Subject: Glass-setting machine for our service crews

Hello,

We replace shopfront and office glazing, and we build our own field equipment. Our crews still carry heavy units by hand or wait for a crane. Please design a battery-powered, walk-behind vacuum glazing robot. We will build 40 a year for our branches.

It must carry a 600 kg pane close in. It must also hold 300 kg with the glass 1.5 m ahead of the front axle, and set an upright 300 kg pane with its middle 2.7 m above the floor. Panes run from 1.0 x 1.1 m up to whole shopfronts. Glass often goes in over window boards and displays, so nothing may stand on the floor beneath it.

At every height the glass must stand upright and tip 20 degrees either way. It must turn a full circle in its own plane, face either side of the machine, and move 80 mm sideways with the wheels still. Crews may grip a pane 100 mm off its centre.

The machine works indoors and out, in rain and building dust, on floors that fall up to 2.5 degrees sideways. It should travel at 4 km/h. With the suction frame taken off it must pass a 950 mm doorway. Our tail lifts allow 1,300 kg without glass. One charge should cover twelve panes a day, and charging is from 230 V through the IEC 60320 C13 leads in our vans. Vacuum holding must meet EN 13155, building sites included.

We aim at 30,000 euros a machine in parts and labour, with little spent on tooling.

Our works cut, fold, machine, weld and paint metal. Firms nearby cast, forge, mould, print and form plastics, heat-treat and plate. Drives, hydraulics and controls we buy from catalogues.

Regards,
Head of Equipment

**Design reasoning**

**What keeps it from tipping**

The hardest line in the brief is 300 kg held 1.5 m ahead of the front axle with nothing on the floor below. Legs reaching forward would solve the tipping cheaply, but they would stand exactly where the window boards are. So the machine is counterbalanced: driven wheels in front, ballast at the back, and the boom pivoted far behind the front axle, at x = 1,372 and 1,117 mm up.

With the boom level and 1,000 mm out, the middle of the glass is 1.69 m ahead of the axle, so 300 kg gives 506 kg m. I hold the whole load chart to that moment: 600 kg to 150 mm of stroke (501 kg m), 425 kg to 500 mm (504 kg m), 300 kg fully out. Against it hang 22 steel plates, about 390 kg, with their centre 1.34 m behind the axle: about 525 kg m. With the rest of the machine I estimate 1.4 times the tipping moment at full reach, to be proved by a tilt test. One cast weight would need a pattern and a hoist. Plates of 17 to 18 kg come off the laser and can be hung by hand.

The rear wheels are a close pair, 256 mm between centres, on one kingpin that turns 80 degrees each way. That steers tightly under a tiller, but the machine then stands almost on a triangle, and glass swung to the side could roll it over. Two stabilizer arms swing out by hand. Their rollers hang 17 mm above a level floor, so the machine can still drive with them out, and they catch it after about 2 degrees of lean. I estimate 5.3 kN at a roller on a 5 degree slope. The arm is solid 40 mm square S355, with about 230 MPa across the lock pin's hole.

**Reach: one sliding tube**

A knuckle boom would also reach, but its elbow needs headroom indoors and its glass swings in an arc. A telescope moves straight. An 80 x 120 x 8 tube slides in a 100 x 150 x 6 one. Fully out, the pads' centres stand 179 mm apart. The glass, head and inner boom put about 8.9 kN m on the mouth, which is 50 kN at the tail pad and 55 kN at the mouth pad. The inner tube sees about 100 MPa. Rollers would press those forces into the walls along thin lines, so I use polyamide pads. The mouth pad bears on the tube's 48 mm flat over 60 mm, at 19 MPa. At a friction of 0.1 both pads drag about 10 kN. The telescope cylinder, 55 mm bore and held to 80 bar, pushes 19 kN. Even if its whole 2,255 mm were 40 mm rod, it would buckle only at 50 kN.

Two 55 mm lift cylinders at 190 bar give 90 kN on a 289 mm lever, or 26 kN m near level. The worst load, 600 kg at 150 mm of stroke, asks about 17.

**Keeping the glass upright**

The boom swings from -20 to +60 degrees. Upright glass with 20 degrees either way therefore asks the head to tilt from 80 down to 40 up, measured from the boom. A cylinder straight onto the head would lose half its lever at both ends of that 120 degree swing. I put a rocker and a link between them, which gives 90 down to 45 up. With 600 kg, the head asks 5.1 kN m at 60 down, where the linkage gives 6.3. At 80 down it asks 4.6 and gets 5.2, which is the tightest point in the range.

Behind the cups come a slew pin, a side shift on two 30 mm rods with 100 mm of travel, and a bought worm slewing drive. Its 800 N m carries 600 kg up to 136 mm off centre, and the worm holds when the oil stops. The price aim settles the slew: a sixth hydraulic motion would need its own drive and valve section, so the head is swung by hand and pinned every 45 degrees. Unpinned on a 2.5 degree fall, a 600 kg pane pulls it round with 118 N m, and tipped 20 degrees with up to about 930, so it must turn by a self-locking worm gear with a hand crank.

**Holding on**

The pumps start at -70 kPa and the alarm sounds at -65. There a 300 mm cup pulls 4.6 kN and, at a friction of 0.5, carries 2.3 kN of upright glass. Four cups would hold 600 kg only 1.6 times over. Six hold it 2.3 times upright, but tipped 20 degrees with the glass below, its weight also pulls it off the cups. Twice the load is then 11.1 kN along the glass and 4.0 kN off it. Of the six cups' 27.6 kN that leaves 23.6, which carry 11.8 kN, so they hold it 2.1 times. Twice is asked, and an alarm at -60 kPa would leave only 1.9 times. Rain can halve that friction, leaving 1.1 times, so a pull test on wet glass must set the number of cups. They are split between two circuits, each with its own pump, tank and gauge, and each circuit has cups on both bars. The bars and the outer cups slide and lock in holes, so they close up to 870 x 912 mm for small panes and spread for large ones.

**Making forty**

At this volume nearly everything is laser-cut S355 plate, sawn tube and turned bosses, welded and then powder coated. Castings would save some welding but need patterns. Boom and linkage pins are 42CrMo4, held by cap washers and M10 screws. Bores for the pins are reamed and the kingpin's seats bored after welding. The hood is 3 mm ASA formed over a single mould, so its sides have 3.5 degrees of draft. The mudguards would lock it on that mould, so they are printed in PA12 and bonded on.

The transaxle, power pack, valves, cylinders and controls are bought. The transaxle gives 100 N m a wheel, peak 330. Rolling 1.6 tonnes at 3 % takes 95 N m in all. A 2.5 degree climb takes about 230, which is above the continuous 200 and so only for short runs.

Oil and vacuum hoses for the tilt and the head climb the column, pass over the pivot to steel pipes under trays beside the boom, and cross the telescope in two energy chains. A rotary union takes vacuum through the rotating drive, so nothing winds up.

The welded chassis gets its lift cylinders, axle and steering first, then electrics, power pack and batteries, then the shelf with the vacuum supply. Ballast, boom, linkage and head follow. The hood goes on last with four screws. With hood and battery bar off, the batteries lift straight out.

**Against the brief**

Not yet in the model below: the slew gear, a tilting joint for glass swung aside, a wiper for the boom's mouth, and six more cups for 600 kg on building sites. All four hold up its release.

- 600 kg close in: met by lift, with both stabilizers out. Dry, the cups hold it 2.1 times with the glass tipped, but rain may ask for more of them. With the weight of the six that sites need, the tilt needs about 4.9 of its 5.2 kN m at 80 down, and 5.1 if the pane is gripped 100 mm below its middle. That is too close for estimated weights: they and the linkage's friction have to be worked out, the tilt cylinder sized to suit, and the result checked under load. The machine is then 1.64 m wide. With one folded the limiter allows 300 kg at most, falling to 75 kg at 60 degrees of lift.
- 300 kg at 1.5 m: met in reach, 1.69 m. The margin against tipping is an estimate until the tilt test.
- Upright at 2.7 m: met, 3.09 m. Lifting by lever ends at 40 degrees to keep the boom's tail off the operator's hands. Above that it is run by radio.
- Nothing on the floor under the glass: met with the glass ahead. Swung fully aside with the boom closed, a wide pane passes over a stabilizer's arm. That is a miss: may heavy, wide panes go in only from ahead?
- Tipping 20 degrees: met at both ends of the lift with the glass ahead. Swung fully aside it is missed: the tilt then only turns the pane in its own plane, so on a side fall it can't even be set plumb. That takes a tilting joint between the slew pin and the cups, whose size and weight are still open and go into the tipping and tilt sums too.
- Full turn, 80 mm shift, 100 mm off centre: met by the drives, with 360 degrees, 100 mm and 136 mm. The cups' grip off centre isn't shown: the pane then also twists on them, and they no longer share its weight evenly. The load on the worst cup must be worked out for 600 kg before release.
- Either side: missed. The head swings 90 degrees each way, but by hand a heavy pane can run away with it. The slew gear's size, its seat on the carrier and its room beside the lock pin have still to be worked out.
- Smallest pane: met at 870 x 912 mm. The 1.65 m crossbeam stands out behind a small pane, 123 mm from the glass, so it cannot follow one into a deep reveal.
- Side fall of 2.5 degrees: to be tested. The folded chart is worked for 3 degrees.
- Doorway: met, 833 mm over the stabilizer brackets with the frame unbolted.
- Mass: 1,010 kg by estimate, about 1,055 with the added cups, to be weighed with the slew gear and the tilting joint on.
- Speed: 4 km/h from the wheel speed, to be tested loaded.
- Twelve panes: to be tested. At three minutes of pumping and a minute and a half of driving each, they take about 1.6 of 2.9 kWh.
- Rain and dust: to be tested. Most electrics sit under the hood or in sealed housings, but the boom's mouth is open, and dust can reach the greased pads. It needs a wiper, which isn't drawn yet.
- C13 lead: met by the charger's C14 inlet behind the nose cap.
- EN 13155: missed at 600 kg on building sites. One circuit alone must hold twice the load there, and with the glass tipped three cups do that for 316 kg, so the limiter's site setting is 300 kg. With the alarm at -60 kPa it would have to be 290. For 600 kg each circuit needs three more cups, removable for small panes: six hold 13.8 kN against 13.1 tipped. Their bars, locks and hoses have still to be worked out. With their bars they add about 45 kg, which goes into the tipping and tilt sums. At 1.5 m 300 kg keeps its 1.4 times against tipping, but fully out it would have 1.25, so there they come off. Both grip sums are for dry glass: in rain three cups may do it for only 170 kg, so the wet pull test, with the pane also gripped off its centre, must set the site load too.
- Price: not costed, and to be set against the 30,000 euros before release. Plate and tube, hand slewing, hand-set stabilizers and a single hood mould serve it.

The weak spots are the pads, which need their grease to keep the drag at 10 kN, and the stabilizer roots. With 12 mm doublers behind them I would expect peaks near 280 MPa in the tub wall, 1.27 times below yield where 1.5 is usual. So the doublers are 16 mm, which with the wall makes 24 mm of steel instead of 20. Even if the stress falls only as the thickness, the peak is then 233 MPa, 1.52 times below yield. Both go on the proof-load list.

design.py (build123d, millimetres) builds the pieces and their assembly, and ends with product, the parts list, where each made piece names the folder of its shop programs. Its other words: bodies: what moves as one, the first standing still; joins: how the copies of a body hold; joints: a tree, each at 0 in the pose drawn; stops: copies that meet at the end of a range; loops: pins that close a linkage; couples: gears, screws, belts and cables; rolls: how it runs on the floor; cables: drawn only; order: each copy with the way it comes from, and how far; show: about six seconds of the product at work; along: threaded on before the wire is fixed; yearly: how many are made in a year; spec: the ratings, loads, sizes and flows of such a product; drives: what moves each axis; tools: tool points with their payload; unit: two parts of one bought reducer or screw; harnesses: wires and cables with their ends, holds and runs, cut to length; tolerances: datums, sizes and fits that matter, by piece. Part 1 of 6:

FILE: design.py
"""Walk-behind vacuum glazing robot for 600 kg. x runs toward the tiller; the origin lies on the floor under the front axle."""
import functools
import math

from build123d import *


# Fits and fastenings
PIN_PLAY = 0.05  # comes off the pin
BEARING_GRIP = 0.04  # comes off the seat
SEAT_PLAY = 0.3  # a turned boss in a cut hole, before welding
END_PLAY = 0.5  # at each end of a boss
LEAD = 1  # lead-in chamfer
CLEAR = {3: 3.2, 4: 4.5, 5: 5.5, 6: 6.6, 8: 9, 10: 11, 12: 13.5}
PITCH = {3: 0.5, 4: 0.7, 5: 0.8, 6: 1, 8: 1.25, 10: 1.5, 12: 1.75, 13.16: 1.337, 16: 2, 20: 2.5, 22: 1.5, 30: 2}
G14 = 13.16  # G 1/4 port, ISO 228
BUSH = {25: (28, 25), 30: (34, 30)}  # wrapped bushes, ISO 3547: outside diameter and length by pin
CAP_D, CAP_T = 45, 4
PIN_THREAD, PIN_TAPPED, PIN_DRILLED = 10, 20, 26
PANEL_HOLE = 22.3  # IEC 60947-5-1

# Wheels: 16 x 6.50-8
TYRE_R, TYRE_W, BEAD_R, RIM_R, RIM_W = 200, 165, 101.5, 115, 146
TREAD_BLOCKS = 36
DISC_IN, DISC_T, WHEEL_PILOT, WHEEL_PCD, HUB_FLANGE_D, HUB_FLANGE_T = 10, 5, 66, 100, 128, 15
WHEELBASE, FRONT_TRACK, REAR_TRACK = 1492, 656, 256
FRONT_BOLTS, REAR_BOLTS = 5, 4

# Chassis
PLATE, FRAME_T, BEND_R = 8, 10, 20
FLOOR_Z, TUB_TOP, DECK_TOP = 100, 262, 572
FLOOR_TOP = FLOOR_Z + PLATE
NOSE_X, NOSE_HALF, TUB_HALF, SPINE_HALF = -200, 228, 270, 108
JOG_FROM, JOG_TO, TAPER_X, TUB_END = 190, 250, 945, 1196
TUB_LINE = [(NOSE_X, NOSE_HALF), (JOG_FROM, NOSE_HALF), (JOG_TO, TUB_HALF), (TAPER_X, TUB_HALF), (TUB_END, SPINE_HALF + 7)]
DECK_FROM, TAIL_X = 1095, 1686
ARCH_LINE = [(TUB_END - PLATE / 2, FLOOR_TOP), (TUB_END - PLATE / 2, 324), (1292, 424), (TAIL_X - PLATE, 424)]  # middle of the plate, which is 19 clear of the tyres' sweep
AXLE_SLOT = 64
BULKHEAD_X, BULKHEAD_NOTCH = 909, (45, 204)  # half width and sill of the way for the oil hoses
GUSSET_Z, GUSSET_KNEE, GUSSET_TO = 246, (1040, 140, 60), 1150  # its inner edge passes 20 outside the lift cylinder
CROSS_X, CROSS_WINDOWS, CROSS_WINDOW_D = 258, (-150, -50, 50, 150), 64
DOUBLER_T, DOUBLER_TO, DOUBLER_TOP, DOUBLER_PLUGS, PLUG_WELD_D = 16, 430, 230, [(x, 158) for x in (290, 350)], 26
INLET_Z, INLET_WAY, EARTH_STUD = 145, 50, (-140, -175)
PIN_WAY = 50  # the lift cylinders' foot pin goes in through the tub's side
PIVOT = (1372, 1117)
COLUMN_HALF, COLUMN_LEAN, COLUMN_HEAD_R = 48, 14, 44
COLUMN_FRONT, COLUMN_REAR, COLUMN_KNEE, COLUMN_WEB_TOP = 1191, 1326, 925, 1060
COLUMN_WINDOW = (56, 130, 830)  # hose way through both webs: width, length, height
LIFT_FOOT, LIFT_Y, LIFT_EYE_W = (957, 152), 87.5, 34
PEG_D, PEG_Z, PEG_X, PEG_END, PEG_PLAY = 25, 530, (1340, 1577), 32, 0.8
PEG_WASHER, LINCH_STEP = 4, 12  # two holes and up to three washers take a stack of 212 to 236, as rolled and galvanised
BALLAST_T, BALLAST_PLATES = 20, 11  # a side: 1.4 times the tipping moment of 300 kg at full reach
BALLAST_FROM, BALLAST_ARCH = 1093, [(1236, 271, 3), (1262, 355, 120), (1345, 412, 120), (1690, 412, 3)]
INNER_PLATES, INNER_ARCH = 4, [(1210, 271, 3), (1236, 364, 120), (1330, 424, 120), (1690, 424, 3)]  # the steered tyres sweep under the innermost plates
BALLAST_KEY, BALLAST_KEY_L = (1150, PEG_Z), INNER_PLATES * BALLAST_T  # only those plates pass over this peg
HAND_SLOT = (1456, 124, 28)
BALLAST_OUT = SPINE_HALF + BALLAST_PLATES * BALLAST_T

# Hood. Rows: x, shoulder half width, shoulder height, crown, ridge half width, ridge rise, crease height
HOOD_T, HOOD_END, HOOD_DRAFT, NOSE_RAKE, NOSE_R = 3, 1085, 3.5, 8, 6
HOOD_ROWS = [(NOSE_X, 200, 350, 8, 50, 2, 316), (-100, 200, 360, 17, 90, 8, 320), (50, 200, 394, 30, 118, 14, 334), (JOG_FROM, 202, 448, 34, 132, 15, 348),
             (JOG_TO, 210, 467, 34, 138, 14, 352), (480, 232, 509, 32, 150, 11, 363), (700, 238, 530, 28, 150, 7, 373), (TAPER_X, 238, 550, 20, 128, 4, 383), (HOOD_END, 238, 562, 12, 96, 3, 388)]
HOOD_LEDGE, HOOD_GAP, GLUE_LINE = 297, 0.5, 0.15
NOSE_SILL = 16  # the ledge runs on round the nose
TONGUES, TONGUE_END, TONGUE_R, TONGUE_BEVEL = [(-90, 383, 17.5, 66), (20, 422, 18, 36), (100, 452, 15, 14)], 200, 24, 35  # steps on the bonnet: tip, its height, slope, half width at the end
HOOD_NOTCH = (950, 126, 30)  # round the lift cylinders: from x, half width, corner radius
CRESCENT_AT, CRESCENT_R, CRESCENT_H, CRESCENT_CAMBER, CRESCENT_SLOPE, STEP_R = (965, 0, 545), 190, 32, 870, 2, 12  # a round step about the notch, with a cambered top
HOOD_SCREW_X, HOOD_SCREW_Z, HOOD_LUG_W, HOOD_LUG_T = (290, 803), 246, 40, 9
GUARD_LINE = [(140, 174), (261, 184, 16), (261, 228, 20), (256, 242, 20), (256, 300, 150), (247, 368, 12), (230, 373)]  # radius from the axle, y
GUARD_T, GUARD_ROOT, GUARD_FROM, GUARD_SWEEP = 4, 12, 20, 92

# Steering
KINGPIN_D, KINGPIN_FOOT_D, KINGPIN_FOOT, KINGPIN_SHOULDER = 40, 60, 165, 410
TAPER_OD, TAPER_T, TAPER_CUP, TAPER_SEAL = 68, 19, 14.5, 0.3  # bearing 32008 and its sealing ring
HOUSING_D, HOUSING_GAP = 90, 3
TILLER_HUB_Z, TILLER_HUB_H, TILLER_HUB_D, TILLER_FLAT = 588, 76, 84, 32
KEY = (12, 8, 50)  # DIN 6885
NUT_THREAD, NUT_FLATS, NUT_REACH, NUT_WASHER, RELIEF = 20, 30, 32, 4, (16.4, 5)  # thread relief, DIN 76
TILLER_W, TILLER_H, TILLER_WALL, TILLER_R, TILLER_ANGLE, TILLER_DROOP = 50, 60, 3, 190, 68, 7
TILLER_RUNS = (104, 201, 60)
TILLER_Z = TILLER_HUB_Z + TILLER_HUB_H / 2
TILLER_SCREWS, TILLER_CABLE_HOLE = (14, ), 55
TAB_L, TAB_BOLTS, TILLER_PLAY = 40, ((18, -14), (18, 14)), 0.5  # a side, for the coat and the tube's tolerance; its seam lies on top
SPIGOT_HALF = TILLER_W / 2 - TILLER_WALL - TILLER_PLAY
TILLER_KEYS, TILLER_KEY_Y, TILLER_KEY_ANGLE = (92, 110), 17, 50
STEER_LOCK, STEER_STOP_R, STOP_D, STOP_L = 80, 78, 20, 61
REAR_AXLE_D, JOURNAL_D, BALL_OD, BALL_W, REAR_HUB_FROM, REAR_HUB_L = 35, 25, 52, 15, 98, 70  # bearings 6205

# Stabilizers
STAB_PIVOT, STAB_LEAN, STAB_SWING = (315, 315, 174), 14, 96
STAB_BAR, STAB_HEEL, STAB_REACH, STAB_PIN, STAB_LOCK_R, STAB_T = 40, 32, 400, 20, 74, 15
STAB_H = STAB_BAR + 2 * (END_PLAY + STAB_T)
STAB_STOP_AT, STAB_WEB_ANGLE = 92, 93
STAB_NOSE, STAB_SENSOR, STAB_SENSOR_AT, STAB_SENSOR_OUT = 14, (12, 45), (320, 182), 11.5  # the heel's nose comes within 3 of the sensor only with the arm out
ROLLER_D, ROLLER_L, ROLLER_BORE, STUB_PLUG, STUB_COLLAR = 80, 92, 25, 40, 6
LOCK_D, LOCK_L, LOCK_HANDLE = 12, 75, 50
TUBE_WALL, PLUG_GRIP = 4, 0.08

# Boom, in its own frame: x along it from the pivot, z square to it
BOOM_ANGLE, LIFT_RANGE, STROKE = 11.5, (-20, 60), 1000
BOOM_AXIS = 175
OUTER = (100, 150, 6)  # width, height, wall
INNER = (80, 120, 8)
OUTER_FROM, OUTER_TO, INNER_FROM, INNER_TO = -1045, 205, -1115, 194
LIFT_PIN = (-292, 25)
CHEEK_LINE = [(0, 0, 48), (0, 150, 4), (-565, 150, 4), (-555, 76, 6), (-490, 40, -30), (-310, 22, 50)]
COLLAR_X, COLLAR_T, TOP_STRAP_END = (OUTER_FROM + 2, OUTER_FROM + 107), 12, -740
PAD_L, PAD_W, TAIL_PAD_W, PAD_T = 60, 54, 75, 7.8  # greased polyamide: 19 MPa and 10 kN of drag with 300 kg at full reach
TAIL_PAD_X, TAIL_PAD_HOLE = INNER_TO - PAD_L / 2, 11  # loose on a screw's head, which only keeps it in the middle
KEEPER_T, KEEPER_BAR, KEEPER_PLAY, PAD_FRAME_W, PAD_SCREWS = 6, 12, 0.2, 72, [(44, y) for y in (-19, 19)]  # steel at both ends of each pad takes its drag
INNER_FLAT = INNER[0] - 4 * INNER[2]
PUCK_D, PUCK_T, SIDE_PUCK_D, SIDE_PUCK_T, PUCK_PEG, PUCK_X = 46, 7.6, 36, 2.6, 25, 125
PAD_SHIM, PUCK_SHIM = 1, 1.2  # chosen for each pair of tubes, from none to 2.4, to leave 0.2 of play; for a tight pair the pads are sawn thinner
GREASE_WAY, TAIL_NIPPLES = 5, [(TAIL_PAD_X - STROKE, y) for y in (-34, 34)]
GUIDE_SCREW, GUIDE_RISE, GUIDE_PAD_D, GUIDE_PAD_T, GUIDE_DISC_T = (12, 25), 32, 25, 6.8, 3
GUIDE_SCREW_Z = BOOM_AXIS + GUIDE_RISE
MOUTH_X = OUTER_FROM + PAD_L / 2
# Two rows of pads in each side of the mouth take the 3 kN m with which a slewed 600 kg pane twists the boom. The guide screw sets the first; the others are sawn to suit
SIDE_PAD_T, SIDE_PAD_PITCH = 9.9, 30
SIDE_PAD_SEATS = [(MOUTH_X + k * SIDE_PAD_PITCH, z) for z in (GUIDE_RISE, -GUIDE_RISE) for k in range(3)]
TELE_REAR, TELE_FRONT = (180, 307), (-1075, 307)
CAN_FROM, CAN_TO, CAN_Z, CAN_D, CAN_SCREWS = -640, -350, 8, 86, ((-520, 86), (-440, 86))
CHAIN_Y, CHAIN_W, CHAIN_H, CHAIN_PITCH, CHAIN_SIDE = 110, 80, 36, 45, 6
CHAIN_START, CHAIN_LINKS, CHAIN_SAG, CHAIN_END_L = (-850, 237), (13, 5, 12), 3.2, 30
TRAY_FROM, TRAY_TO, TRAY_OUT, TRAY_T = -900, 110, 154, 6
TRAY_TOP = CHAIN_START[1] - CHAIN_H / 2
PIPE_D, PIPE_WALL, PIPE_Y, PIPE_Z = 10, 1.5, 113, 183
PIPE_ENDS = {"Short": (-953, 34), "Long": (-980, 82)}  # they lie by turns, so that no union's nut has another beside it and a spanner fits
UNION_FLATS, UNION_NUT, UNION_L, FERRULE_D, FERRULE_L, RETURN_R = 19, 16, 48, 13, 20, 14  # cutting-ring unions 10L, ISO 8434-1
PIPE_LANES, CHAIN_LANES = (-34.5, -11.5, 11.5, 34.5), (-28, -11.5, 11.5, 28)
CLAMP_X, CLAMP_W, CLAMP_T, CLAMP_LOW = (-810, -15), 88, 20, 14

# Wrist
LINK_T, HORN_T = 12, 15
TILT_PIN, ROCKER_PIN, TILT_ANCHOR = (-1297, 155), (-1161, 155), (-642, 433)
HORN_LINE = [(*TILT_PIN, 44), (-1161, 145, 40), (-1054, 109, 4), (-1030, 250, -20), (-975, 348, -30), (*TILT_ANCHOR, 36), (-1020, 330, 108), (-1210, 266, -50)]
ROCKER_ARM, ROCKER_L, LINK_L, CARRIER_ARM = 271, 335, 225, (-90, 80)  # at 90 down the tilt cylinder passes over the telescope's eye
TILT_ANGLE, TILT_RANGE = -16, (-90, 45)
EYE_W, HORN_EYE_W, EYE_WALL = 53, INNER[0] - 1, 9.5
ROCKER_HALF, HORN_HALF, CARRIER_HALF, LINK_Y = 39, 55, 68, 20

# Head, in the carrier's frame: the origin is the tilt pin
SLEW_X, SLEW_LOCK_R, SLEW_STEP, SLEW_ARM_R = -300, 49, 45, 65
SLEW_LOCK_D, SLEW_LOCK_L, SLEW_LOCK_LIFT = 16, 154, 140  # holds 2.5 kN m in double shear
CARRIER_FRONT, CARRIER_TOP, CARRIER_BOTTOM, JAW_T, JAW_FROM = -230, 28, -78, 15, -160
CARRIER_SEAM, CARRIER_LAND, CARRIER_DRAIN = 8, 10, 20  # fillet leg, its room behind the rear web, and that web's vent and drain
THRUST_T = 2.5
SLEW_ARM_Z = (20, -68)
HUB_Z = -95
YOKE_X, YOKE_HALF, YOKE_H, YOKE_T = SLEW_X - CARRIER_HALF, 160, 230, 20
GUIDE_X, GUIDE_SPREAD, GUIDE_D, GUIDE_TUBE_D, CARRIAGE_HALF, SHIFT = -415, 75, 30, 48, 108, 50
SHIFT_X, SHIFT_PORTS, SOCKET_WAY = -411, 30, 29
CARRIAGE_X = GUIDE_X - GUIDE_TUBE_D / 2
ROTATOR_X, ROTATOR_H, ROTATOR_R, WORM_OFFSET, WORM_DEPTH, WORM_RATIO = CARRIAGE_X - JAW_T, 91, 100, 115, 44, 62
ROTATOR_BOLTS = [(y, z) for y in (-70, 70) for z in (-39, 39)]
HUB_X, HUB_D, HUB_PCD, HUB_ANGLES, UNION_D = ROTATOR_X - ROTATOR_H, 176, 140, (45, 75, 105, 135, 225, 255, 285, 315), 24

# Cup frame, about the rotation axis
FRAME_ROLL = -2
BEAM, BEAM_L, BAR, BAR_L, BAR_Y = 60, 1640, 50, 1040, 285
SLEEVE_GROW, SLEEVE_GAP, BEAM_SLEEVE_L, CUP_SLEEVE_L, MIDDLE_SLEEVE_L, END_STOP = 10, 1, 100, 90, 130, 35
DOG_D, DOG_HOLE, BEAM_HOLES, BAR_HOLES, RIVET_NUT = 8.5, 9, (BAR_Y, 125, 4), (306, 62, 3), (11, 1.5)  # rows of holes: first, pitch, count
CUP_D, CUP_H, CUP_Z, CUP_SCREW, CUP_PORT = 300, 48, (306, 0, -368), 44, (102, 7)
CUP_SCREWS = [(a * CUP_SCREW, b * CUP_SCREW) for a in (-1, 1) for b in (-1, 1)]
BEAM_X = HUB_X - LINK_T - BEAM / 2
SLEEVE_X = BEAM_X - (BEAM + BAR) / 2 - SLEEVE_GROW
CUP_X = SLEEVE_X - (BAR + SLEEVE_GROW) / 2 - FRAME_T
MANIFOLD_Y, MANIFOLD = 190, (28, 56, 36)
HOSE_D, COIL_R, COIL_PITCH = 8, 20, 18
PANE_W, PANE_H, PANE_AT, GLASS_T, PANE_GAP, PANE_EDGE = 1210, 1575, (28, -104), 8, 24, 16

# Controls on the column
SHEET, SHEET_R, VALVE_BOX_T = 2, 2, 4
SWITCH_BOX, SWITCH_BOX_AT = (132, 108, 90), (1281, 772)
SWITCH_SCREWS, SWITCH_BACK_T, GASKET_W, GASKET_T, GASKET_SQUEEZE = ((50, -40), (-12, -40), (56, 30)), 3, 6, 3, 1
SWITCH_RIM = SWITCH_BOX[2] - SWITCH_BACK_T - GASKET_T + GASKET_SQUEEZE  # the spacers let the rim sink a third into the foam
FACE_SWITCHES, TOP_SWITCHES, END_SWITCH = ((-24, -4), (18, -4)), ((-40, 64), (0, 64), (38, 64), (-4, 28)), (-22, 60)  # on the top and the end: place, depth
BANK_HALF, BANK_PLAY = 118, 0.75  # a side, for the weld's pull and the coat; the bolts draw the thin sides in
VALVE_BOX_HALF, VALVE_BOX_FLOOR, VALVE_BOX_REAR, VALVE_TOP, HUMP_TOP = BANK_HALF + BANK_PLAY + SHEET, 728, 1670, 854, 938
HUMP_X, HUMP_HALF, LID_END, EAVE, HIP_RELIEF = (1487, 1598), 55, 1622, VALVE_TOP + SHEET, 3
VALVE_FRONT, VALVE_SCREWS, LID_SCREW, LEVER_X, LEVER_PITCH, LEVER_L = 1484, ((1516, 767), (1573, 767)), (1612, 80), 1640, 40, 106
BOX_SCREWS = [(y, s) for y in (-22, 22) for s in (28, 190)]  # across, and up the column from the box's floor
BEACON_DOWN, GAUGE_DOWN, GAUGE_Y = 26, 50, 47  # on the lid's slope

# Under the hood. Only their bar lies over the batteries: the drive's electrics stand ahead of them, the vacuum supply behind.
BATTERY, BATTERY_X, BATTERY_PLAY, BATTERY_PAD = (176, 408, 225), (352, 528), 2, (90, 260, 5)
BATTERY_MIDDLE = sum(BATTERY_X) / 2
PILLAR_D, PILLAR_L, PILLAR_TAPPED, PILLAR_DRILLED = 16, BATTERY[2] + BATTERY_PAD[2], 14, 19
BAR_PILLARS, SHELF_PILLARS = [(BATTERY_MIDDLE, y) for y in (-216, 216)], [(678, -228), (642, 228), (890, -228), (890, 228)]
SHELF_T, DRIVE_SHELF_TOP = 5, 250
SHELF_TOP = FLOOR_TOP + PILLAR_L + SHELF_T
SHELF_LINE = [(620, -100, 8), (664, -132, 8), (664, -238, 8), (955, -238, 8), (992, -212, 8), (992, -132, 8), (926, -132, 8), (926, 134, 8), (1016, 134, 8), (1016, 196, 8), (945, 238, 8),
              (775, 238, 8), (775, 211, 8), (715, 211, 8), (715, 238, 8), (620, 238, 8)]  # clears a battery post, the lift cylinders and the oil filler
DRIVE_SHELF_LINE = [(62, -TUB_HALF), (258, -TUB_HALF), (258, TUB_HALF), (176, TUB_HALF), (176, -100, 4), (62, -100, 8)]  # clears the transaxle
AXLE_BOLTS = [(x, y) for x in (-40, 40) for y in (-170, 170)]
PACK_X, PACK_Z, PACK_BOLTS = 745, 205, (-41, 41)
TANK_D, TANK_WALL, TANK_L, TANK_PLATE, TANK_X, TANK_Y, TANK_SCREW = 90, 3, 220, 106, (696, 804), 88, 36
EAR_T, EAR_OUT = 5, 8
# Units with an ear at each end: size, and places. The boom sensor's is in the plane of its cheek, the isolator's in that of the nose.
UNITS = {"controller": ((80, 130, 44), [Pos(217, 125, DRIVE_SHELF_TOP)]), "contactor": ((56, 44, 60), [Pos(208, -45, DRIVE_SHELF_TOP)]), "fuse": ((76, 110, 50), [Pos(137, -160, DRIVE_SHELF_TOP) * Rot(0, 0, -90)]),
         "charger": ((84, 220, 70), [Pos(-140, 0, FLOOR_TOP)]), "isolator": ((54, 54, 8), [Pos(-165, 205) * Rot(0, 180, 0)]), "sensor": ((70, 90, 45), [Pos(-150, 95) * Rot(180, 0, -90)]),
         "receiver": ((76, 130, 42), [Pos(908, -176, SHELF_TOP) * Rot(0, 0, -90)]), "pump": ((66, 130, 20), [Pos(932, 174, SHELF_TOP) * Rot(0, 0, -90), Pos(892, 56, SHELF_TOP)]),
         "backup": ((60, 90, 55), [Pos(-125, 172, FLOOR_TOP) * Rot(0, 0, 90)])}
DRIVE_UNITS, SHELF_UNITS, ISOLATOR_D, ISOLATOR_L = ("controller", "contactor", "fuse"), ("receiver", "pump"), 46, 42
BOARD, BOARD_AT, BOARD_HOLES, BOARD_RISE = (130, 80, 1.6), (746, -177), [(x, y) for x in (-60, 60) for y in (-35, 35)], 7
CASE, CASE_WALL, CASE_LID, CASE_POST_R, CASE_POSTS = (160, 90, 70), 3, 15, 7, [(x, y) for x in (-73, 73) for y in (-38, 38)]

# The load limiter stops outward moves at 110 % of this chart, which is at most three quarters of what tips the machine with its stabilizers out: telescope stroke, kg
LOAD_CHART = ((150, 600), (500, 425), (STROKE, 300))
# Unless both stabilizers are sensed out it also keeps to this one, three quarters of what tips it on a 3 degree cross slope with the head slewed and the tiller at lock: boom angle up to, kg
FOLDED_CHART = ((15, 300), (30, 200), (45, 125), (LIFT_RANGE[1], 75))
SITE_LOAD = 300  # its setting for building sites, where one vacuum circuit alone must hold twice the load (EN 13155)
LEVER_LIFT = 40  # it ends a lift by lever at this angle, with the boom's tail over 100 from the knobs (ISO 13854); the rest is run by radio
WIRE_ANCHOR, WIRE_RISE = (-1070, 125), 13  # where the boom sensor's wire ends on the horn

# Wiring
BRIDGE = (40, 14, 5)  # a welded bridge for a cable tie: length, height, thickness
SHELF_TIES = {"right": (636, 150, 90), "left": (636, -20, 90), "board": (695, -108, 0), "valves": (775, -106, 0), "rear": (880, -84, 25)}
TILLER_TIE = (860, -45, 0)  # under the shelf
GLAND, GLAND_L, GLAND_Z, TILLER_CABLE_D = 12, 22, 706, 6.5
BOX_GLAND, BOX_GLAND_L, BOX_GLAND_AT, BOX_CABLE_D, SENSOR_CABLE_D, STAB_CABLE_D = 16, 25, (18, 58), 7, 5.2, 4.7
CASE_GLAND, CASE_GLAND_L, CASE_GLAND_Z, CASE_CABLE_D = 20, 25, 38, 11.5

BOOM = Pos(PIVOT[0], 0, PIVOT[1]) * Rot(0, BOOM_ANGLE, 0)
HEAD = BOOM * Pos(TILT_PIN[0], 0, TILT_PIN[1]) * Rot(0, TILT_ANGLE, 0)
FRAME = HEAD * Pos(0, 0, HUB_Z) * Rot(FRAME_ROLL, 0, 0)
WORLD = Location()
SIDES = (-1, 1)  # left, right
UP, DOWN, AHEAD, BACK, LEFT, RIGHT = (0, 0, 1), (0, 0, -1), (-1, 0, 0), (1, 0, 0), (0, -1, 0), (0, 1, 0)
ON_FLOOR = (Align.CENTER, Align.CENTER, Align.MIN)
HANGING = (Align.CENTER, Align.CENTER, Align.MAX)


def polar(r, angle, about=(0, 0)):
    return about[0] + r * math.cos(math.radians(angle)), about[1] + r * math.sin(math.radians(angle))


def heading(a, b):
    return math.degrees(math.atan2(b[1] - a[1], b[0] - a[0]))


def tan(angle):
    return math.tan(math.radians(angle))


def toward(point, way, x=None):
    """A place whose z points along way."""
    return Plane(origin=point, z_dir=way, x_dir=x).location


def side(y, at=(0, 0), angle=0):
    """A plate that stands along the machine at y, its origin at (x, z)."""
    return Pos(at[0], y, at[1]) * Rot(90, 0, 0) * Rot(0, 0, angle)


def across(x, y=0, z=0):
    return toward((x, y, z), BACK, RIGHT)


def corners(points):
    """A face with the corners (x, y), or (x, y, radius) where they are rounded."""
    stops = []
    for k, point in enumerate(points):
        here = Vector(*point[:2])
        a, b = ((Vector(*p[:2]) - here).normalized() for p in (points[k - 1], points[(k + 1) % len(points)]))
        r, half = point[2] if len(point) > 2 else 0, math.radians(a.get_angle(b)) / 2
        stops.append([here + a * (r / math.tan(half)), here + (a + b).normalized() * (r / math.sin(half) - r), here + b * (r / math.tan(half))] if r else [here])
    return closed(stops)


def belted(circles):
    """A face whose edge runs anticlockwise round the circles (x, y, radius); a negative radius is a hollow."""
    ways = [heading(a, b) - 90 - math.degrees(math.asin((b[2] - a[2]) / math.dist(a[:2], b[:2]))) for a, b in zip(circles, circles[1:] + circles[:1])]
    stops = []
    for k, (x, y, r) in enumerate(circles):
        turn = (ways[k] - ways[k - 1]) % math.copysign(360, r)
        stops.append([Vector(*polar(r, ways[k - 1] + turn * f, (x, y))) for f in (0, 0.5, 1)] if r else [Vector(x, y)])
    return closed(stops)


def closed(stops):
    edges = []
    for k, stop in enumerate(stops):
        edges.append(Edge.make_line(stops[k - 1][-1], stop[0]))
        if len(stop) > 1:
            edges.append(Edge.make_three_point_arc(*stop))
    face = Face(Wire(edges))
    return face if face.normal_at().Z > 0 else -face


def turn_at(points, k):
    return (heading(points[k], points[k + 1]) - heading(points[k - 1], points[k]) + 180) % 360 - 180 if 0 < k < len(points) - 1 else 0


def shifted(points, by):
    """An open line of corners moved to its left."""
    out = []
    for k, point in enumerate(points):
        turn = turn_at(points, k)
        way = heading(points[max(k - 1, 0)], points[max(k, 1)]) + turn / 2 + 90
        radius = point[2] - by * math.copysign(1, turn) if len(point) > 2 and turn else 0
        out.append((*polar(by / math.cos(math.radians(turn / 2)), way, point), radius))
    return out


def folded(middle, t, r):
    """The section of a sheet that is bent along its middle line, with the inside radius r."""
    line = [(*p[:2], r + t / 2) for p in middle]
    return corners(shifted(line, t / 2) + shifted(line, -t / 2)[::-1])


def oblong(x0, x1, y0, y1, r=0):
    return corners([(x0, y0, r), (x1, y0, r), (x1, y1, r), (x0, y1, r)])


def plate(outline, t, holes=(), cutouts=()):
    """A cut plate about z = 0, with the holes (x, y, diameter)."""
    with BuildPart() as part:
        with BuildSketch():
            add(outline)
            for x, y, d in holes:
                with Locations((x, y)):
                    Circle(d / 2, mode=Mode.SUBTRACT)
            for cutout in cutouts:
                add(cutout, mode=Mode.SUBTRACT)
        extrude(amount=t / 2, both=True)
    return part.part


def turned(profile):
    """A round piece from its half section (radius, z)."""
    with BuildPart() as part:
        with BuildSketch(Plane.XZ):
            add(corners(profile))
        revolve(axis=Axis.Z)
    return part.part


def ring(outside, bore, height):
    with BuildPart() as part:
        with BuildSketch():
            Circle(outside / 2)
            Circle(bore / 2, mode=Mode.SUBTRACT)
        extrude(amount=height)
    return part.part


def rod(a, b, d):
    return Solid.make_cylinder(d / 2, math.dist(a, b), Plane(origin=a, z_dir=Vector(b) - Vector(a)))


def hexagon(a, b, flats):
    way = Vector(b) - Vector(a)
    return Solid.extrude(toward(a, way, UP if way.X else BACK) * corners([polar(flats / math.sqrt(3), 60 * k) for k in range(6)]), way)


def block(x0, x1, y0, y1, z0, z1, r=0):
    box = Solid.make_box(x1 - x0, y1 - y0, z1 - z0, Plane(origin=(x0, y0, z0)))
    return box.fillet(r, box.edges()) if r else box


def box_tube(w, h, wall, x0, x1, holes=()):
    """Hollow section along x; each hole (point on the outside, way in, diameter) goes through one wall."""
    with BuildPart() as part:
        with BuildSketch(Plane.YZ.offset(x0)):
            RectangleRounded(w, h, 2 * wall)
            RectangleRounded(w - 2 * wall, h - 2 * wall, wall, mode=Mode.SUBTRACT)
        extrude(amount=x1 - x0)
        for point, way, d in holes:
            with Locations(toward(point, way)):
                Cylinder(d / 2, wall + 2, align=ON_FLOOR, mode=Mode.SUBTRACT)
    return part.part


def tapped(d, point, way, depth, male=False):
    return {"male": male, "d": d, "pitch": PITCH[d], "from": list(point), "to": list(Vector(point) + Vector(way) * depth)}


def bores(threads):
    return [rod(tuple(t["from"]), tuple(t["to"]), t["d"]) for t in threads]


def on_column(x, z):
    """The point at height z of the column's leaning edge that meets the deck at x."""
    return x + (z - DECK_TOP) * tan(COLUMN_LEAN), z


def ears(*names):
    return [place * Pos(0, s * (UNITS[name][0][1] / 2 + EAR_OUT)) for name in names for place in UNITS[name][1] for s in SIDES]


def ear_holes(*names):
    return [(ear.position.X, ear.position.Y, 5) for ear in ears(*names)]


def link_pins():
    """The link's lower and upper pin, in the boom's frame."""
    low = polar(math.hypot(*CARRIER_ARM), heading((0, 0), CARRIER_ARM) - TILT_ANGLE, TILT_PIN)
    span = math.dist(low, ROCKER_PIN)
    opening = math.degrees(math.acos((span ** 2 + ROCKER_ARM ** 2 - LINK_L ** 2) / (2 * span * ROCKER_ARM)))
    return low, polar(ROCKER_ARM, heading(ROCKER_PIN, low) - opening, ROCKER_PIN)


def chain_pivots():
    lower, bend, upper = CHAIN_LINKS
    pivots = [CHAIN_START]
    for way in [0] * lower + [180 * (k + 0.5) / bend for k in range(bend)] + [180 + CHAIN_SAG] * (upper - 1) + [180]:
        pivots.append(polar(CHAIN_PITCH, way, pivots[-1]))
    return pivots


def tiller_line():
    """The tiller's middle line in plan XY, from the hub."""
    with BuildLine() as line:
        last = Line((0, 0), (TILLER_RUNS[0], 0))
        for run, angle in zip(TILLER_RUNS[1:], (TILLER_ANGLE, -TILLER_ANGLE - TILLER_DROOP)):
            arc = JernArc(last @ 1, last % 1, TILLER_R, angle)
            last = Line(arc @ 1, arc @ 1 + (arc % 1) * run)
    return line.wire(), last @ 1


LINK_LOW, LINK_HIGH = link_pins()
ROCKER_TOP = polar(ROCKER_L, heading(ROCKER_PIN, LINK_HIGH), ROCKER_PIN)
LIFT_TOP = polar(math.hypot(*LIFT_PIN), heading((0, 0), LIFT_PIN) - BOOM_ANGLE, PIVOT)
CHAIN_TOP_END = chain_pivots()[-1]
CHAIN_END_BACK = CHAIN_H / 2 + CHAIN_END_L / 2  # from the last pivot to the screw of the end bracket
TILLER_END = tiller_line()[1]
STEER_STOPS = [polar(STEER_STOP_R, s * (STEER_LOCK + math.degrees(math.asin((TILLER_W + STOP_D) / 2 / STEER_STOP_R))), (WHEELBASE, 0)) for s in SIDES]
STAB_STOP = polar(STAB_BAR / 2, -STAB_SWING - 90, polar(STAB_STOP_AT, -STAB_SWING))

# Bosses: outside diameter, pin, length
BOSSES = {"pivot": (60, 30, OUTER[0] - 2 * END_PLAY), "lift": (50, 30, 2 * (LIFT_Y - END_PLAY) - LIFT_EYE_W), "tilt": (56, 30, 2 * (HORN_HALF + END_PLAY)),
          "rocker": (42, 25, 2 * (ROCKER_HALF + END_PLAY)), "upper link": (40, 25, EYE_W), "lower link": (40, 25, 2 * (HORN_HALF + END_PLAY)),
          "slew": (56, 30, CARRIER_TOP - CARRIER_BOTTOM - THRUST_T - END_PLAY), "guide": (GUIDE_TUBE_D, GUIDE_D, 2 * CARRIAGE_HALF)}
# Pins: diameter, length
PINS = {"boom": (30, OUTER[0] + 2 * FRAME_T), "lift": (30, 2 * LIFT_Y + LIFT_EYE_W), "wrist": (30, 2 * CARRIER_HALF), "short": (25, 2 * ROCKER_HALF), "horn": (25, 2 * HORN_HALF),
        "link": (25, 2 * CARRIER_HALF), "stabilizer": (STAB_PIN, STAB_H), "guide": (GUIDE_D, 2 * (YOKE_HALF + LINK_T))}


def seat(name):
    return BOSSES[name][0] + SEAT_PLAY


# Chassis

def tub_plan():
    """The room between the tub's sides."""
    edge = [(x, y) for x, y, _ in shifted(TUB_LINE, -PLATE)]
    outline = corners([(x, -y) for x, y in edge[:-1]] + [(edge[-1][0], -SPINE_HALF), (TUB_END, -SPINE_HALF), (TUB_END, SPINE_HALF), (edge[-1][0], SPINE_HALF)] + edge[-2::-1])
    outline = outline.fillet_2d(BEND_R + PLATE, [v for v in outline.vertices() if NOSE_X < v.X < JOG_FROM + PLATE])
    return outline.fillet_2d(BEND_R, [v for v in outline.vertices() if JOG_TO - PLATE < v.X < TAPER_X + PLATE])


def make_floor():
    holes = [(*p, CLEAR[12]) for p in AXLE_BOLTS] + [(PACK_X + x, 0, CLEAR[10]) for x in PACK_BOLTS] + [(*p, PILLAR_D / 2) for p in BAR_PILLARS + SHELF_PILLARS] + ear_holes("charger", "backup")
    return plate(tub_plan(), PLATE, holes + [(1120, 0, 20), (100, 0, 20)])  # with two drains, and a plug weld under each pillar


def tub_side(s, drilled=True):
    with BuildPart() as part:
        with BuildSketch(Plane.XY.offset(FLOOR_Z)):
            add(folded([(x, s * y) for x, y, _ in shifted(TUB_LINE, -PLATE / 2)], PLATE, BEND_R))
        extrude(amount=TUB_TOP - FLOOR_Z)
        with BuildSketch(Plane.XZ):
            with Locations((0, TUB_TOP)):
                SlotCenterToCenter(2 * (TUB_TOP - TYRE_R), AXLE_SLOT, rotation=90)
            if drilled:
                with Locations(LIFT_FOOT):
                    Circle(PIN_WAY / 2)
            with Locations(*[(x, HOOD_SCREW_Z) for x in HOOD_SCREW_X]):
                Circle(CLEAR[8] / 2)
            with Locations(STAB_SENSOR_AT):
                Circle(CLEAR[STAB_SENSOR[0]] / 2)
        extrude(amount=TUB_HALF + 1, both=True, mode=Mode.SUBTRACT)
    return part.part


def make_left_tub_side():
    return tub_side(-1)


def make_right_tub_side():
    return tub_side(1)


def make_nose_plate():
    y, z, _ = UNITS["isolator"][1][0].position
    return plate(oblong(PLATE - NOSE_HALF, NOSE_HALF - PLATE, FLOOR_TOP, TUB_TOP), PLATE, [(0, INLET_Z, INLET_WAY), (y, z, ISOLATOR_D + 1), *ear_holes("isolator")])


def make_bulkhead():
    """Ties the tub's sides together where they turn in, and takes the column's foot"""
    y, (notch, sill), top = TUB_HALF - PLATE, BULKHEAD_NOTCH, TUB_TOP - 6
    half = [(y - 12, FLOOR_TOP), (y, FLOOR_TOP + 12), (y, top), (notch + 40, top, 10), (notch, sill, 15)]
    return plate(corners(half + [(-p[0], *p[1:]) for p in half[::-1]]), PLATE)


def make_tub_gusset():
    """A flange for the tub's side, from the bulkhead over the bend to the spine"""
    x, (bend, y, _) = BULKHEAD_X + PLATE / 2, shifted(TUB_LINE, -PLATE)[-2]
    wall = y + (GUSSET_TO - bend) * tan(heading(*TUB_LINE[-2:]))
    return plate(corners([(x, y, 8), (x, GUSSET_KNEE[1], 2), GUSSET_KNEE, (DECK_FROM, SPINE_HALF), (GUSSET_TO, SPINE_HALF, 2), (GUSSET_TO, wall, 2), (bend, y, BEND_R)]), PLATE)


def make_cross_member():
    """Carries each stabilizer's moment across the tub. It stands on the battery frame, under the drive shelf"""
    y, frame, sill, top = TUB_HALF - PLATE - 2 * SEAT_PLAY, BATTERY[1] / 2 + 22, FLOOR_TOP + PLATE, DRIVE_SHELF_TOP - PLATE
    half = [(frame, sill), (frame, FLOOR_TOP), (y, FLOOR_TOP), (y, top)]
    return plate(corners(half + [(-a, b) for a, b in half[::-1]]), PLATE, [(at, (sill + top) / 2, CROSS_WINDOW_D) for at in CROSS_WINDOWS])


def make_tub_doubler():
    """Backs the tub's side behind a stabilizer; welded all round, and by two plugs where the lower plate pulls"""
    return plate(oblong(CROSS_X + PLATE / 2, DOUBLER_TO, FLOOR_TOP, DOUBLER_TOP, 4), DOUBLER_T, [(*STAB_SENSOR_AT, STAB_SENSOR[0])] + [(*p, PLUG_WELD_D) for p in DOUBLER_PLUGS])


def make_spine():
    arch = shifted([(*p, BEND_R + PLATE / 2) for p in ARCH_LINE], -PLATE / 2)
    top = DECK_TOP - FRAME_T
    return plate(corners([(DECK_FROM, FLOOR_TOP), *arch[:-1], (TAIL_X, arch[-1][1]), (TAIL_X, top), (DECK_FROM, top)]), FRAME_T, [(x, PEG_Z, PEG_D + SEAT_PLAY) for x in PEG_X] + [(*BALLAST_KEY, STOP_D + SEAT_PLAY)])


def make_wheel_arch():
    with BuildPart() as part:
        with BuildSketch(Plane.XZ):
            add(folded(ARCH_LINE, PLATE, BEND_R))
        extrude(amount=SPINE_HALF - FRAME_T, both=True)
        with Locations((WHEELBASE, 0, ARCH_LINE[-1][1])):
            Cylinder((HOUSING_D + SEAT_PLAY) / 2, PLATE, mode=Mode.SUBTRACT)
    return part.part


def make_tail_plate():
    return plate(oblong(FRAME_T - SPINE_HALF, SPINE_HALF - FRAME_T, ARCH_LINE[-1][1] - PLATE / 2, DECK_TOP - FRAME_T), PLATE)


def make_deck():
    slot = COLUMN_HALF + 0.1
    outline = corners([(DECK_FROM, -SPINE_HALF), (TAIL_X, -SPINE_HALF, 2), (TAIL_X, SPINE_HALF, 2), (DECK_FROM, SPINE_HALF), (DECK_FROM, slot), (COLUMN_REAR + 0.3, slot), (COLUMN_REAR + 0.3, -slot), (DECK_FROM, -slot)])
    return plate(outline, FRAME_T, [(WHEELBASE, 0, HOUSING_D + SEAT_PLAY)] + [(*p, STOP_D + SEAT_PLAY) for p in STEER_STOPS])


def make_column_side():
    """Runs on under the deck to the foot of the lift cylinders, so that their force stays in one plate."""
    foot = BULKHEAD_X + PLATE / 2
    line = [(foot, FLOOR_TOP, 0), (1185, FLOOR_TOP, 0), (1185, 335, 0), (*on_column(COLUMN_REAR, 446), 0), (*on_column(COLUMN_REAR, COLUMN_KNEE), 0), (*PIVOT, COLUMN_HEAD_R),
            (*on_column(COLUMN_FRONT - 62, 350), -60), (foot, BULKHEAD_NOTCH[1] - 6, 0)]
    return plate(belted(line), FRAME_T, [(*PIVOT, seat("pivot")), (*LIFT_FOOT, seat("lift"))])


def column_window(x):
    wide, long, high = COLUMN_WINDOW
    at = on_column(x, high)
    return Plane(Pos(at[0], 0, high) * Rot(0, COLUMN_LEAN, 0) * across(0)) * oblong(-wide / 2, wide / 2, -long / 2, long / 2, 16)


def make_column_front():
    wide, long, high = COLUMN_WINDOW
    half, middle = COLUMN_HALF - FRAME_T, high - DECK_TOP + 25
    return plate(oblong(-half, half, -150, COLUMN_WEB_TOP - DECK_TOP + 15), PLATE, cutouts=[oblong(-wide / 2, wide / 2, middle - long / 2, middle + long / 2, 16)])


BOX_FOOT = on_column(COLUMN_REAR, VALVE_BOX_FLOOR)
BOX_FACE = Pos(BOX_FOOT[0], 0, BOX_FOOT[1]) * Rot(0, COLUMN_LEAN, 0) * across(0)
GLANDS = [BOX_FACE * Pos(0, GLAND_Z - VALVE_BOX_FLOOR), Pos(WHEELBASE + TILLER_FLAT + TILLER_CABLE_HOLE, 0, TILLER_Z + TILLER_H / 2)]


def make_column_back():
    line = [on_column(COLUMN_REAR, 470), on_column(COLUMN_REAR, COLUMN_KNEE), (PIVOT[0] + COLUMN_HEAD_R - 1, COLUMN_WEB_TOP)]
    with BuildPart() as part:
        with BuildSketch(Plane.XZ):
            add(folded(shifted(line, PLATE / 2), PLATE, BEND_R))
        extrude(amount=COLUMN_HALF - FRAME_T, both=True)
        extrude(column_window(COLUMN_REAR), amount=PLATE + 1, both=True, mode=Mode.SUBTRACT)
        with Locations(*[BOX_FACE * Pos(*p) for p in BOX_SCREWS]):
            Cylinder(4, 2 * PLATE, mode=Mode.SUBTRACT)
        with Locations(GLANDS[0]):
            Cylinder(GLAND / 2, 2 * PLATE, mode=Mode.SUBTRACT)
    return part.part


def boss(name):
    outside, pin, length = BOSSES[name]
    a, b, h = BUSH[pin][0] / 2, outside / 2, length / 2
    return turned([(a + LEAD / 2, -h), (b - LEAD / 2, -h), (b, LEAD / 2 - h), (b, h - LEAD / 2), (b - LEAD / 2, h), (a + LEAD / 2, h), (a, h - LEAD / 2), (a, LEAD / 2 - h)])


def make_pivot_boss():
    return boss("pivot")


def make_lift_boss():
    return boss("lift")


def make_tilt_boss():
    return boss("tilt")


def make_rocker_boss():
    return boss("rocker")


def make_upper_link_boss():
    return boss("upper link")


def make_lower_link_boss():
    return boss("lower link")


def make_slew_boss():
    return boss("slew")


def make_guide_tube():
    return boss("guide")


def end_hole(z):
    """The tapped hole in an end at z, from its mouth to the drill's point."""
    core = (PIN_THREAD - PITCH[PIN_THREAD]) / 2
    return [(PIN_THREAD / 2, z), (PIN_THREAD / 2, z - PIN_TAPPED), (core, z - PIN_TAPPED), (core, z - PIN_DRILLED), (0, z - PIN_DRILLED - core * tan(31))]


def pin(name, stock=0):
    """With stock on its radius, the pin as it goes to the grinder."""
    d, length = PINS[name]
    r, h = (d - PIN_PLAY) / 2, length / 2
    end = [(r + stock, h - LEAD - stock), (r - LEAD, h), *end_hole(h)]
    return turned([(x, -z) for x, z in end[::-1]] + end)


def make_boom_pin():
    return pin("boom")


def make_lift_pin():
    return pin("lift")


def make_wrist_pin():
    return pin("wrist")


def make_short_pin():
    return pin("short")


def make_horn_pin():
    return pin("horn")


def make_link_pin():
    return pin("link")


def make_stabilizer_pin():
    return pin("stabilizer")


def make_guide_rod():
    return pin("guide")


def make_pin_cap():
    return ring(CAP_D, CLEAR[PIN_THREAD], CAP_T)


def round_bar(d, length):
    with BuildPart() as part:
        Cylinder(d / 2, length)
        chamfer(part.edges().filter_by(GeomType.CIRCLE), LEAD)
    return part.part


def make_stop_peg():
    return round_bar(STOP_D, STOP_L)


def make_ballast_key():
    return round_bar(STOP_D, BALLAST_KEY_L)


LINCH_Y = BALLAST_OUT + PEG_WASHER + 5.5
LINCH_HOLES = [s * y for s in SIDES for y in (LINCH_Y, LINCH_Y + LINCH_STEP)]


def make_ballast_peg():
    with BuildPart() as part:
        add(round_bar(PEG_D, 2 * (BALLAST_OUT + PEG_END)))
        with Locations(*[toward((0, 0, z), RIGHT) for z in LINCH_HOLES]):
            Cylinder(3.25, PEG_D, mode=Mode.SUBTRACT)
    return part.part


def ballast_plate(arch, holes=()):
    x, long, wide = HAND_SLOT
    outline = corners([(BALLAST_FROM, arch[0][1], 3), *arch, (arch[-1][0], DECK_TOP, 3), (BALLAST_FROM, DECK_TOP, 3)])
    with BuildPart() as part:
        add(plate(outline, BALLAST_T, [*[(peg, PEG_Z - PEG_PLAY / 2, PEG_D + PEG_PLAY) for peg in PEG_X], *holes]))
        with BuildSketch():
            with Locations((x, PEG_Z)):
                SlotOverall(long, wide)
        extrude(amount=BALLAST_T, both=True, mode=Mode.SUBTRACT)
    return part.part


def make_ballast_plate():
    return ballast_plate(BALLAST_ARCH)


def make_inner_ballast_plate():
    return ballast_plate(INNER_ARCH, [(*BALLAST_KEY, STOP_D + 4)])


def make_battery_frame():
    """One of two halves, about the middle of the batteries."""
    x, y, wide = BATTERY[0] + BATTERY_PLAY, BATTERY[1] / 2 + BATTERY_PLAY, 12
    half = [(x + wide, y + wide, 10), (x - 60, y + wide, 3), (x - 60, y), (x, y)]
    return plate(corners(half + [(p[0], -p[1], *p[2:]) for p in half[::-1]]), PLATE)


def make_battery_bar():
    """Narrows where it passes between the posts."""
    (wide, long, _), y = BATTERY_PAD, BAR_PILLARS[1][1]
    quarter = [(wide / 2 + 2, long / 2 + 4, 6), (11, long / 2 + 24, 6), (11, y + 12, 6)]
    half = quarter + [(-p[0], *p[1:]) for p in quarter[::-1]]
    return plate(corners(half + [(-x, -y, r) for x, y, r in half]), SHELF_T, [(0, s * y, CLEAR[6]) for s in SIDES])


def make_pillar():
    core, thread, floor = (6 - PITCH[6]) / 2, PILLAR_L - PILLAR_TAPPED, PILLAR_L - PILLAR_DRILLED
    return turned([(0, 0), (PILLAR_D / 2, 0), (PILLAR_D / 2, PILLAR_L), (3, PILLAR_L), (3, thread), (core, thread), (core, floor), (0, floor - core * tan(31))])


def make_drive_shelf():
    """Ties the tub's sides together beside the stabilizers."""
    with BuildPart() as part:
        with BuildSketch():
            add(tub_plan())
            add(corners(DRIVE_SHELF_LINE), mode=Mode.INTERSECT)
            with Locations(*[hole[:2] for hole in ear_holes(*DRIVE_UNITS)]):
                Circle(2.5, mode=Mode.SUBTRACT)
        extrude(amount=PLATE)
    return part.part


TANK_ENDS = [(x, TANK_Y + s * (TANK_L + FRAME_T) / 2) for x in TANK_X for s in SIDES]
TANK_SCREWS = [(x + s * TANK_SCREW, y) for x, y in TANK_ENDS for s in SIDES]
TANK_Z = SHELF_TOP + TANK_PLATE / 2
CASE_FEET = [(BOARD_AT[0] + x, BOARD_AT[1] + y) for x, y in CASE_POSTS]

def make_shelf():
    slots = [Pos(x, y) * Rot(0, 0, angle) * Pos(0, s * 7) * oblong(-5, 5, -2.5, 2.5) for x, y, angle in (*SHELF_TIES.values(), TILLER_TIE) for s in SIDES]
    holes = [(*p, d) for points, d in ((SHELF_PILLARS, CLEAR[6]), (TANK_SCREWS + CASE_FEET, CLEAR[5])) for p in points]
    return plate(corners(SHELF_LINE), SHELF_T, holes + ear_holes(*SHELF_UNITS), slots)


def make_tank_shell():
    return ring(TANK_D, TANK_D - 2 * TANK_WALL, TANK_L)


def make_tank_end():
    half = TANK_PLATE / 2
    with BuildPart() as part:
        add(plate(corners([(-half, -half, 2), (half, -half, 2), (half, half, 30), (-half, half, 30)]), FRAME_T, [(0, 0, G14)]))
        with Locations(*[toward((s * TANK_SCREW, -half, 0), RIGHT) for s in SIDES]):
            Cylinder(2.5, 8, align=ON_FLOOR, mode=Mode.SUBTRACT)
            Cylinder(2.1, 11, align=ON_FLOOR, mode=Mode.SUBTRACT)
    return part.part


# Hood and mudguards

def smooth(rows, x):
    """The row at x on a fair curve through the given rows."""
    k = max(i for i in range(len(rows) - 1) if rows[i][0] <= max(x, rows[0][0]))
    slope = [[(b - a) / (rows[min(i + 1, len(rows) - 1)][0] - rows[max(i - 1, 0)][0]) for a, b in zip(rows[max(i - 1, 0)], rows[min(i + 1, len(rows) - 1)])] for i in (k, k + 1)]
    h = rows[k + 1][0] - rows[k][0]
    t = (x - rows[k][0]) / h
    return [(1 + 2 * t) * (1 - t) ** 2 * a + t * (1 - t) ** 2 * h * p + t * t * (3 - 2 * t) * b + t * t * (t - 1) * h * q for a, b, p, q in zip(rows[k], rows[k + 1], *slope)]


def hood_section(x, wall, skirt):
    _, shoulder, high, crown, ridge, rise, crease = smooth(HOOD_ROWS, x)
    plan = shifted(TUB_LINE, -wall)
    (x0, y0, _), (x1, y1, _) = next(span for span in zip(plan, plan[1:]) if x <= span[1][0])
    half = wall + y0 + (y1 - y0) * (x - x0) / (x1 - x0)
    shoulder = min(shoulder, half - 23)
    line = [(half + skirt * tan(HOOD_DRAFT), TUB_TOP - skirt), (half - (HOOD_LEDGE - TUB_TOP) * tan(HOOD_DRAFT), HOOD_LEDGE, 9), (half - 9, HOOD_LEDGE + 10, 7), (half - 12, crease, 9), (half - 16, crease + 8, 7),
            (shoulder, high, 24), (ridge + 26, high + 0.25 * (crown - rise), 14), (ridge, high + 0.45 * (crown - rise) + rise, 20)]
    line = shifted(line + [(0, high + crown, 3 * ridge)] + [(-p[0], *p[1:]) for p in line[::-1]], wall)
    line[0], line[-1] = (line[0][0], TUB_TOP - skirt), (line[-1][0], TUB_TOP - skirt)
    rake = NOSE_RAKE if x <= NOSE_X + NOSE_SILL + wall else 0
    return Plane(Pos(x, 0, TUB_TOP) * Rot(0, rake, 0) * across(0, 0, -TUB_TOP)) * corners(line)


def nose_sill(wall, skirt):
    knee = HOOD_LEDGE - TUB_TOP
    line = shifted([(-skirt * tan(NOSE_RAKE), -skirt), (knee * tan(NOSE_RAKE), knee), (knee * tan(NOSE_RAKE) + 22, knee + 16)], -wall)
    with BuildPart() as part:
        for k, (inset, z, _) in enumerate(line):
            half = NOSE_HALF - HOOD_T - inset
            with BuildSketch(Plane.XY.offset(TUB_TOP + (z if k else -skirt))):
                add(corners([(NOSE_X + inset, -half, 32 - inset), (NOSE_X + 60, -half), (NOSE_X + 60, half), (NOSE_X + inset, half, 32 - inset)]))
        loft(ruled=True)
        fillet(part.edges().filter_by(Plane.XY).group_by(Axis.Z)[1].sort_by(Axis.X)[:-1], 2 * NOSE_R - wall)
    return part.part


def tongue(wall, tip, height, slope, half):
    with BuildPart() as part:
        for depth in (0, 16):
            r = TONGUE_R - wall * tan(TONGUE_BEVEL / 2) + depth / tan(TONGUE_BEVEL)
            with BuildSketch(Plane(Pos(tip, 0, height) * Rot(0, -slope, 0)).offset(-wall - depth)):
                add(belted([(TONGUE_R, 0, r), (TONGUE_END - tip, -half, r), (TONGUE_END - tip, half, r)]))
        loft()
        fillet(part.faces().sort_by(Axis((0, 0, 0), (-tan(slope), 0, 1)))[-1].edges(), STEP_R - wall)
    return part.part


def crescent(wall, end):
    r, high = CRESCENT_R - wall / math.sin(math.radians(TONGUE_BEVEL)), 2 * CRESCENT_H
    with BuildPart() as part:
        with Locations(CRESCENT_AT):
            Cone(r, r - high / tan(TONGUE_BEVEL), high, align=ON_FLOOR)
        with Locations(Pos(CRESCENT_AT) * Rot(0, -CRESCENT_SLOPE, 0) * across(0, 0, CRESCENT_H - CRESCENT_CAMBER)):
            Cylinder(CRESCENT_CAMBER - wall, 3 * r, mode=Mode.INTERSECT)
        fillet(part.faces().filter_by(GeomType.CYLINDER).edges(), STEP_R - wall)
        split(bisect_by=Plane.YZ.offset(end), keep=Keep.BOTTOM)
    return part.part


@functools.cache
def hood_body(wall=0, skirt=0, past=0):
    """The hood's outer body, or with a wall the room inside it, which runs on by skirt below and past behind."""
    stations = [NOSE_X + NOSE_SILL + wall, *(p[0] for p in shifted(TUB_LINE, -wall)[1:-1]), HOOD_END + past]
    with BuildPart() as part:
        for a, b, steps in zip(stations, stations[1:], (6, 2, 7, 2)):
            loft([hood_section(a + (b - a) * k / steps, wall, skirt) for k in range(steps + 1)], clean=False)
        fillet(part.faces().sort_by(Axis.X)[0].edges().sort_by(Axis.Z)[1:], NOSE_R - wall)
        for step in (crescent(wall, stations[-1]), nose_sill(wall, skirt), *[tongue(wall, *sizes) for sizes in TONGUES]):
            add(step, clean=False)
    return part.part


def make_hood():
    x, half, r = HOOD_NOTCH
    with BuildPart() as part:
        add(hood_body(0, -HOOD_GAP))
        add(hood_body(HOOD_T, 20, 10), mode=Mode.SUBTRACT)
        extrude(oblong(x, HOOD_END + 2 * r, -half, half, r), amount=2 * DECK_TOP, mode=Mode.SUBTRACT)
    return part.part


@functools.cache
def make_right_mudguard():
    inside = [(r, y + (GUARD_ROOT - GUARD_T) * (k < 2), corner) for k, (r, y, corner) in enumerate(shifted(GUARD_LINE, GUARD_T))]
    with BuildPart() as part:
        with BuildSketch(Plane(Pos(0, 0, TYRE_R) * Rot(0, -GUARD_FROM, 0))):
            add(corners(shifted(GUARD_LINE, 0) + inside[::-1]))
        revolve(axis=Axis((0, 0, TYRE_R), LEFT), revolution_arc=GUARD_SWEEP)
        add(hood_body(-GLUE_LINE, 20), mode=Mode.SUBTRACT)
    return part.part


def make_left_mudguard():
    with BuildPart() as part:
        mirror(make_right_mudguard(), about=Plane.XZ)
    return part.part


HOOD_LUG_LINE = [(-PLATE - HOOD_LUG_T, HOOD_SCREW_Z - 12), (-PLATE, HOOD_SCREW_Z - 12), (-PLATE, TUB_TOP), (-HOOD_T, TUB_TOP), (-HOOD_T - 30 * tan(HOOD_DRAFT), TUB_TOP + 30), (-PLATE - HOOD_LUG_T, TUB_TOP + 30)]


def make_hood_lug():
    with BuildPart() as part:
        with BuildSketch(Plane.YZ):
            add(corners(HOOD_LUG_LINE))
        extrude(amount=HOOD_LUG_W / 2, both=True)
        with Locations(toward((0, 0, HOOD_SCREW_Z), LEFT)):
            Cylinder(4, 3 * PLATE, align=ON_FLOOR, mode=Mode.SUBTRACT)
    return part.part


# Steering

HOUSING_FROM, HOUSING_TO = KINGPIN_SHOULDER + HOUSING_GAP, TILLER_HUB_Z - HOUSING_GAP
TAPER_SEATS = KINGPIN_SHOULDER + TAPER_SEAL + TAPER_T, TILLER_HUB_Z - TAPER_SEAL - TAPER_T
KINGPIN_TOP = TILLER_HUB_Z + TILLER_HUB_H - 2
AXLE_END = REAR_HUB_FROM + REAR_HUB_L - 1


def make_kingpin_housing(stock=0):
    """With stock in its seats, the housing as it is welded in; they are bored afterwards."""
    r, cup, neck, low, high = HOUSING_D / 2, (TAPER_OD - BEARING_GRIP) / 2, TAPER_OD / 2 - 4, *TAPER_SEATS
    return turned([(cup + LEAD, HOUSING_FROM), (r - LEAD, HOUSING_FROM), (r, HOUSING_FROM + LEAD), (r, HOUSING_TO - LEAD), (r - LEAD, HOUSING_TO), (cup + LEAD, HOUSING_TO),
                   (cup - stock, HOUSING_TO - LEAD - stock), (cup - stock, high), (neck, high), (neck, low), (cup - stock, low), (cup - stock, HOUSING_FROM + LEAD + stock)])


def threaded_end(r, z):
    """From a journal of radius r that ends at z, over the nut's thread, to the axis."""
    core, wide = RELIEF
    return [(r, z - LEAD), (r - LEAD, z), (core / 2, z), (core / 2, z + wide), (NUT_THREAD / 2, z + wide), (NUT_THREAD / 2, z + NUT_REACH - 2), (NUT_THREAD / 2 - 2, z + NUT_REACH), (0, z + NUT_REACH)]


def make_kingpin():
    foot, r = KINGPIN_FOOT_D / 2, KINGPIN_D / 2
    wide, high, long = KEY
    with BuildPart() as part:
        add(turned([(0, KINGPIN_FOOT), (foot - LEAD, KINGPIN_FOOT), (foot, KINGPIN_FOOT + LEAD), (foot, KINGPIN_SHOULDER - 4), (foot - 4, KINGPIN_SHOULDER), (r, KINGPIN_SHOULDER), *threaded_end(r, KINGPIN_TOP)]))
        with Locations(toward((0, 0, TYRE_R), RIGHT)):
            Cylinder(REAR_AXLE_D / 2 + 0.05, KINGPIN_FOOT_D, mode=Mode.SUBTRACT)
        with BuildSketch(Plane.XZ.offset(r - high + 3)):
            with Locations((0, TILLER_Z)):
                SlotOverall(long, wide, rotation=90)
        extrude(amount=high, mode=Mode.SUBTRACT)
    return part.part


def make_rear_axle():
    r = REAR_AXLE_D / 2
    end = [(r, REAR_HUB_FROM - LEAD), (r - LEAD, REAR_HUB_FROM), (JOURNAL_D / 2, REAR_HUB_FROM), *threaded_end(JOURNAL_D / 2, AXLE_END)]
    return turned([(x, -z) for x, z in end[::-1]] + end)


HUB_FACE = REAR_TRACK / 2 + DISC_IN - REAR_HUB_FROM
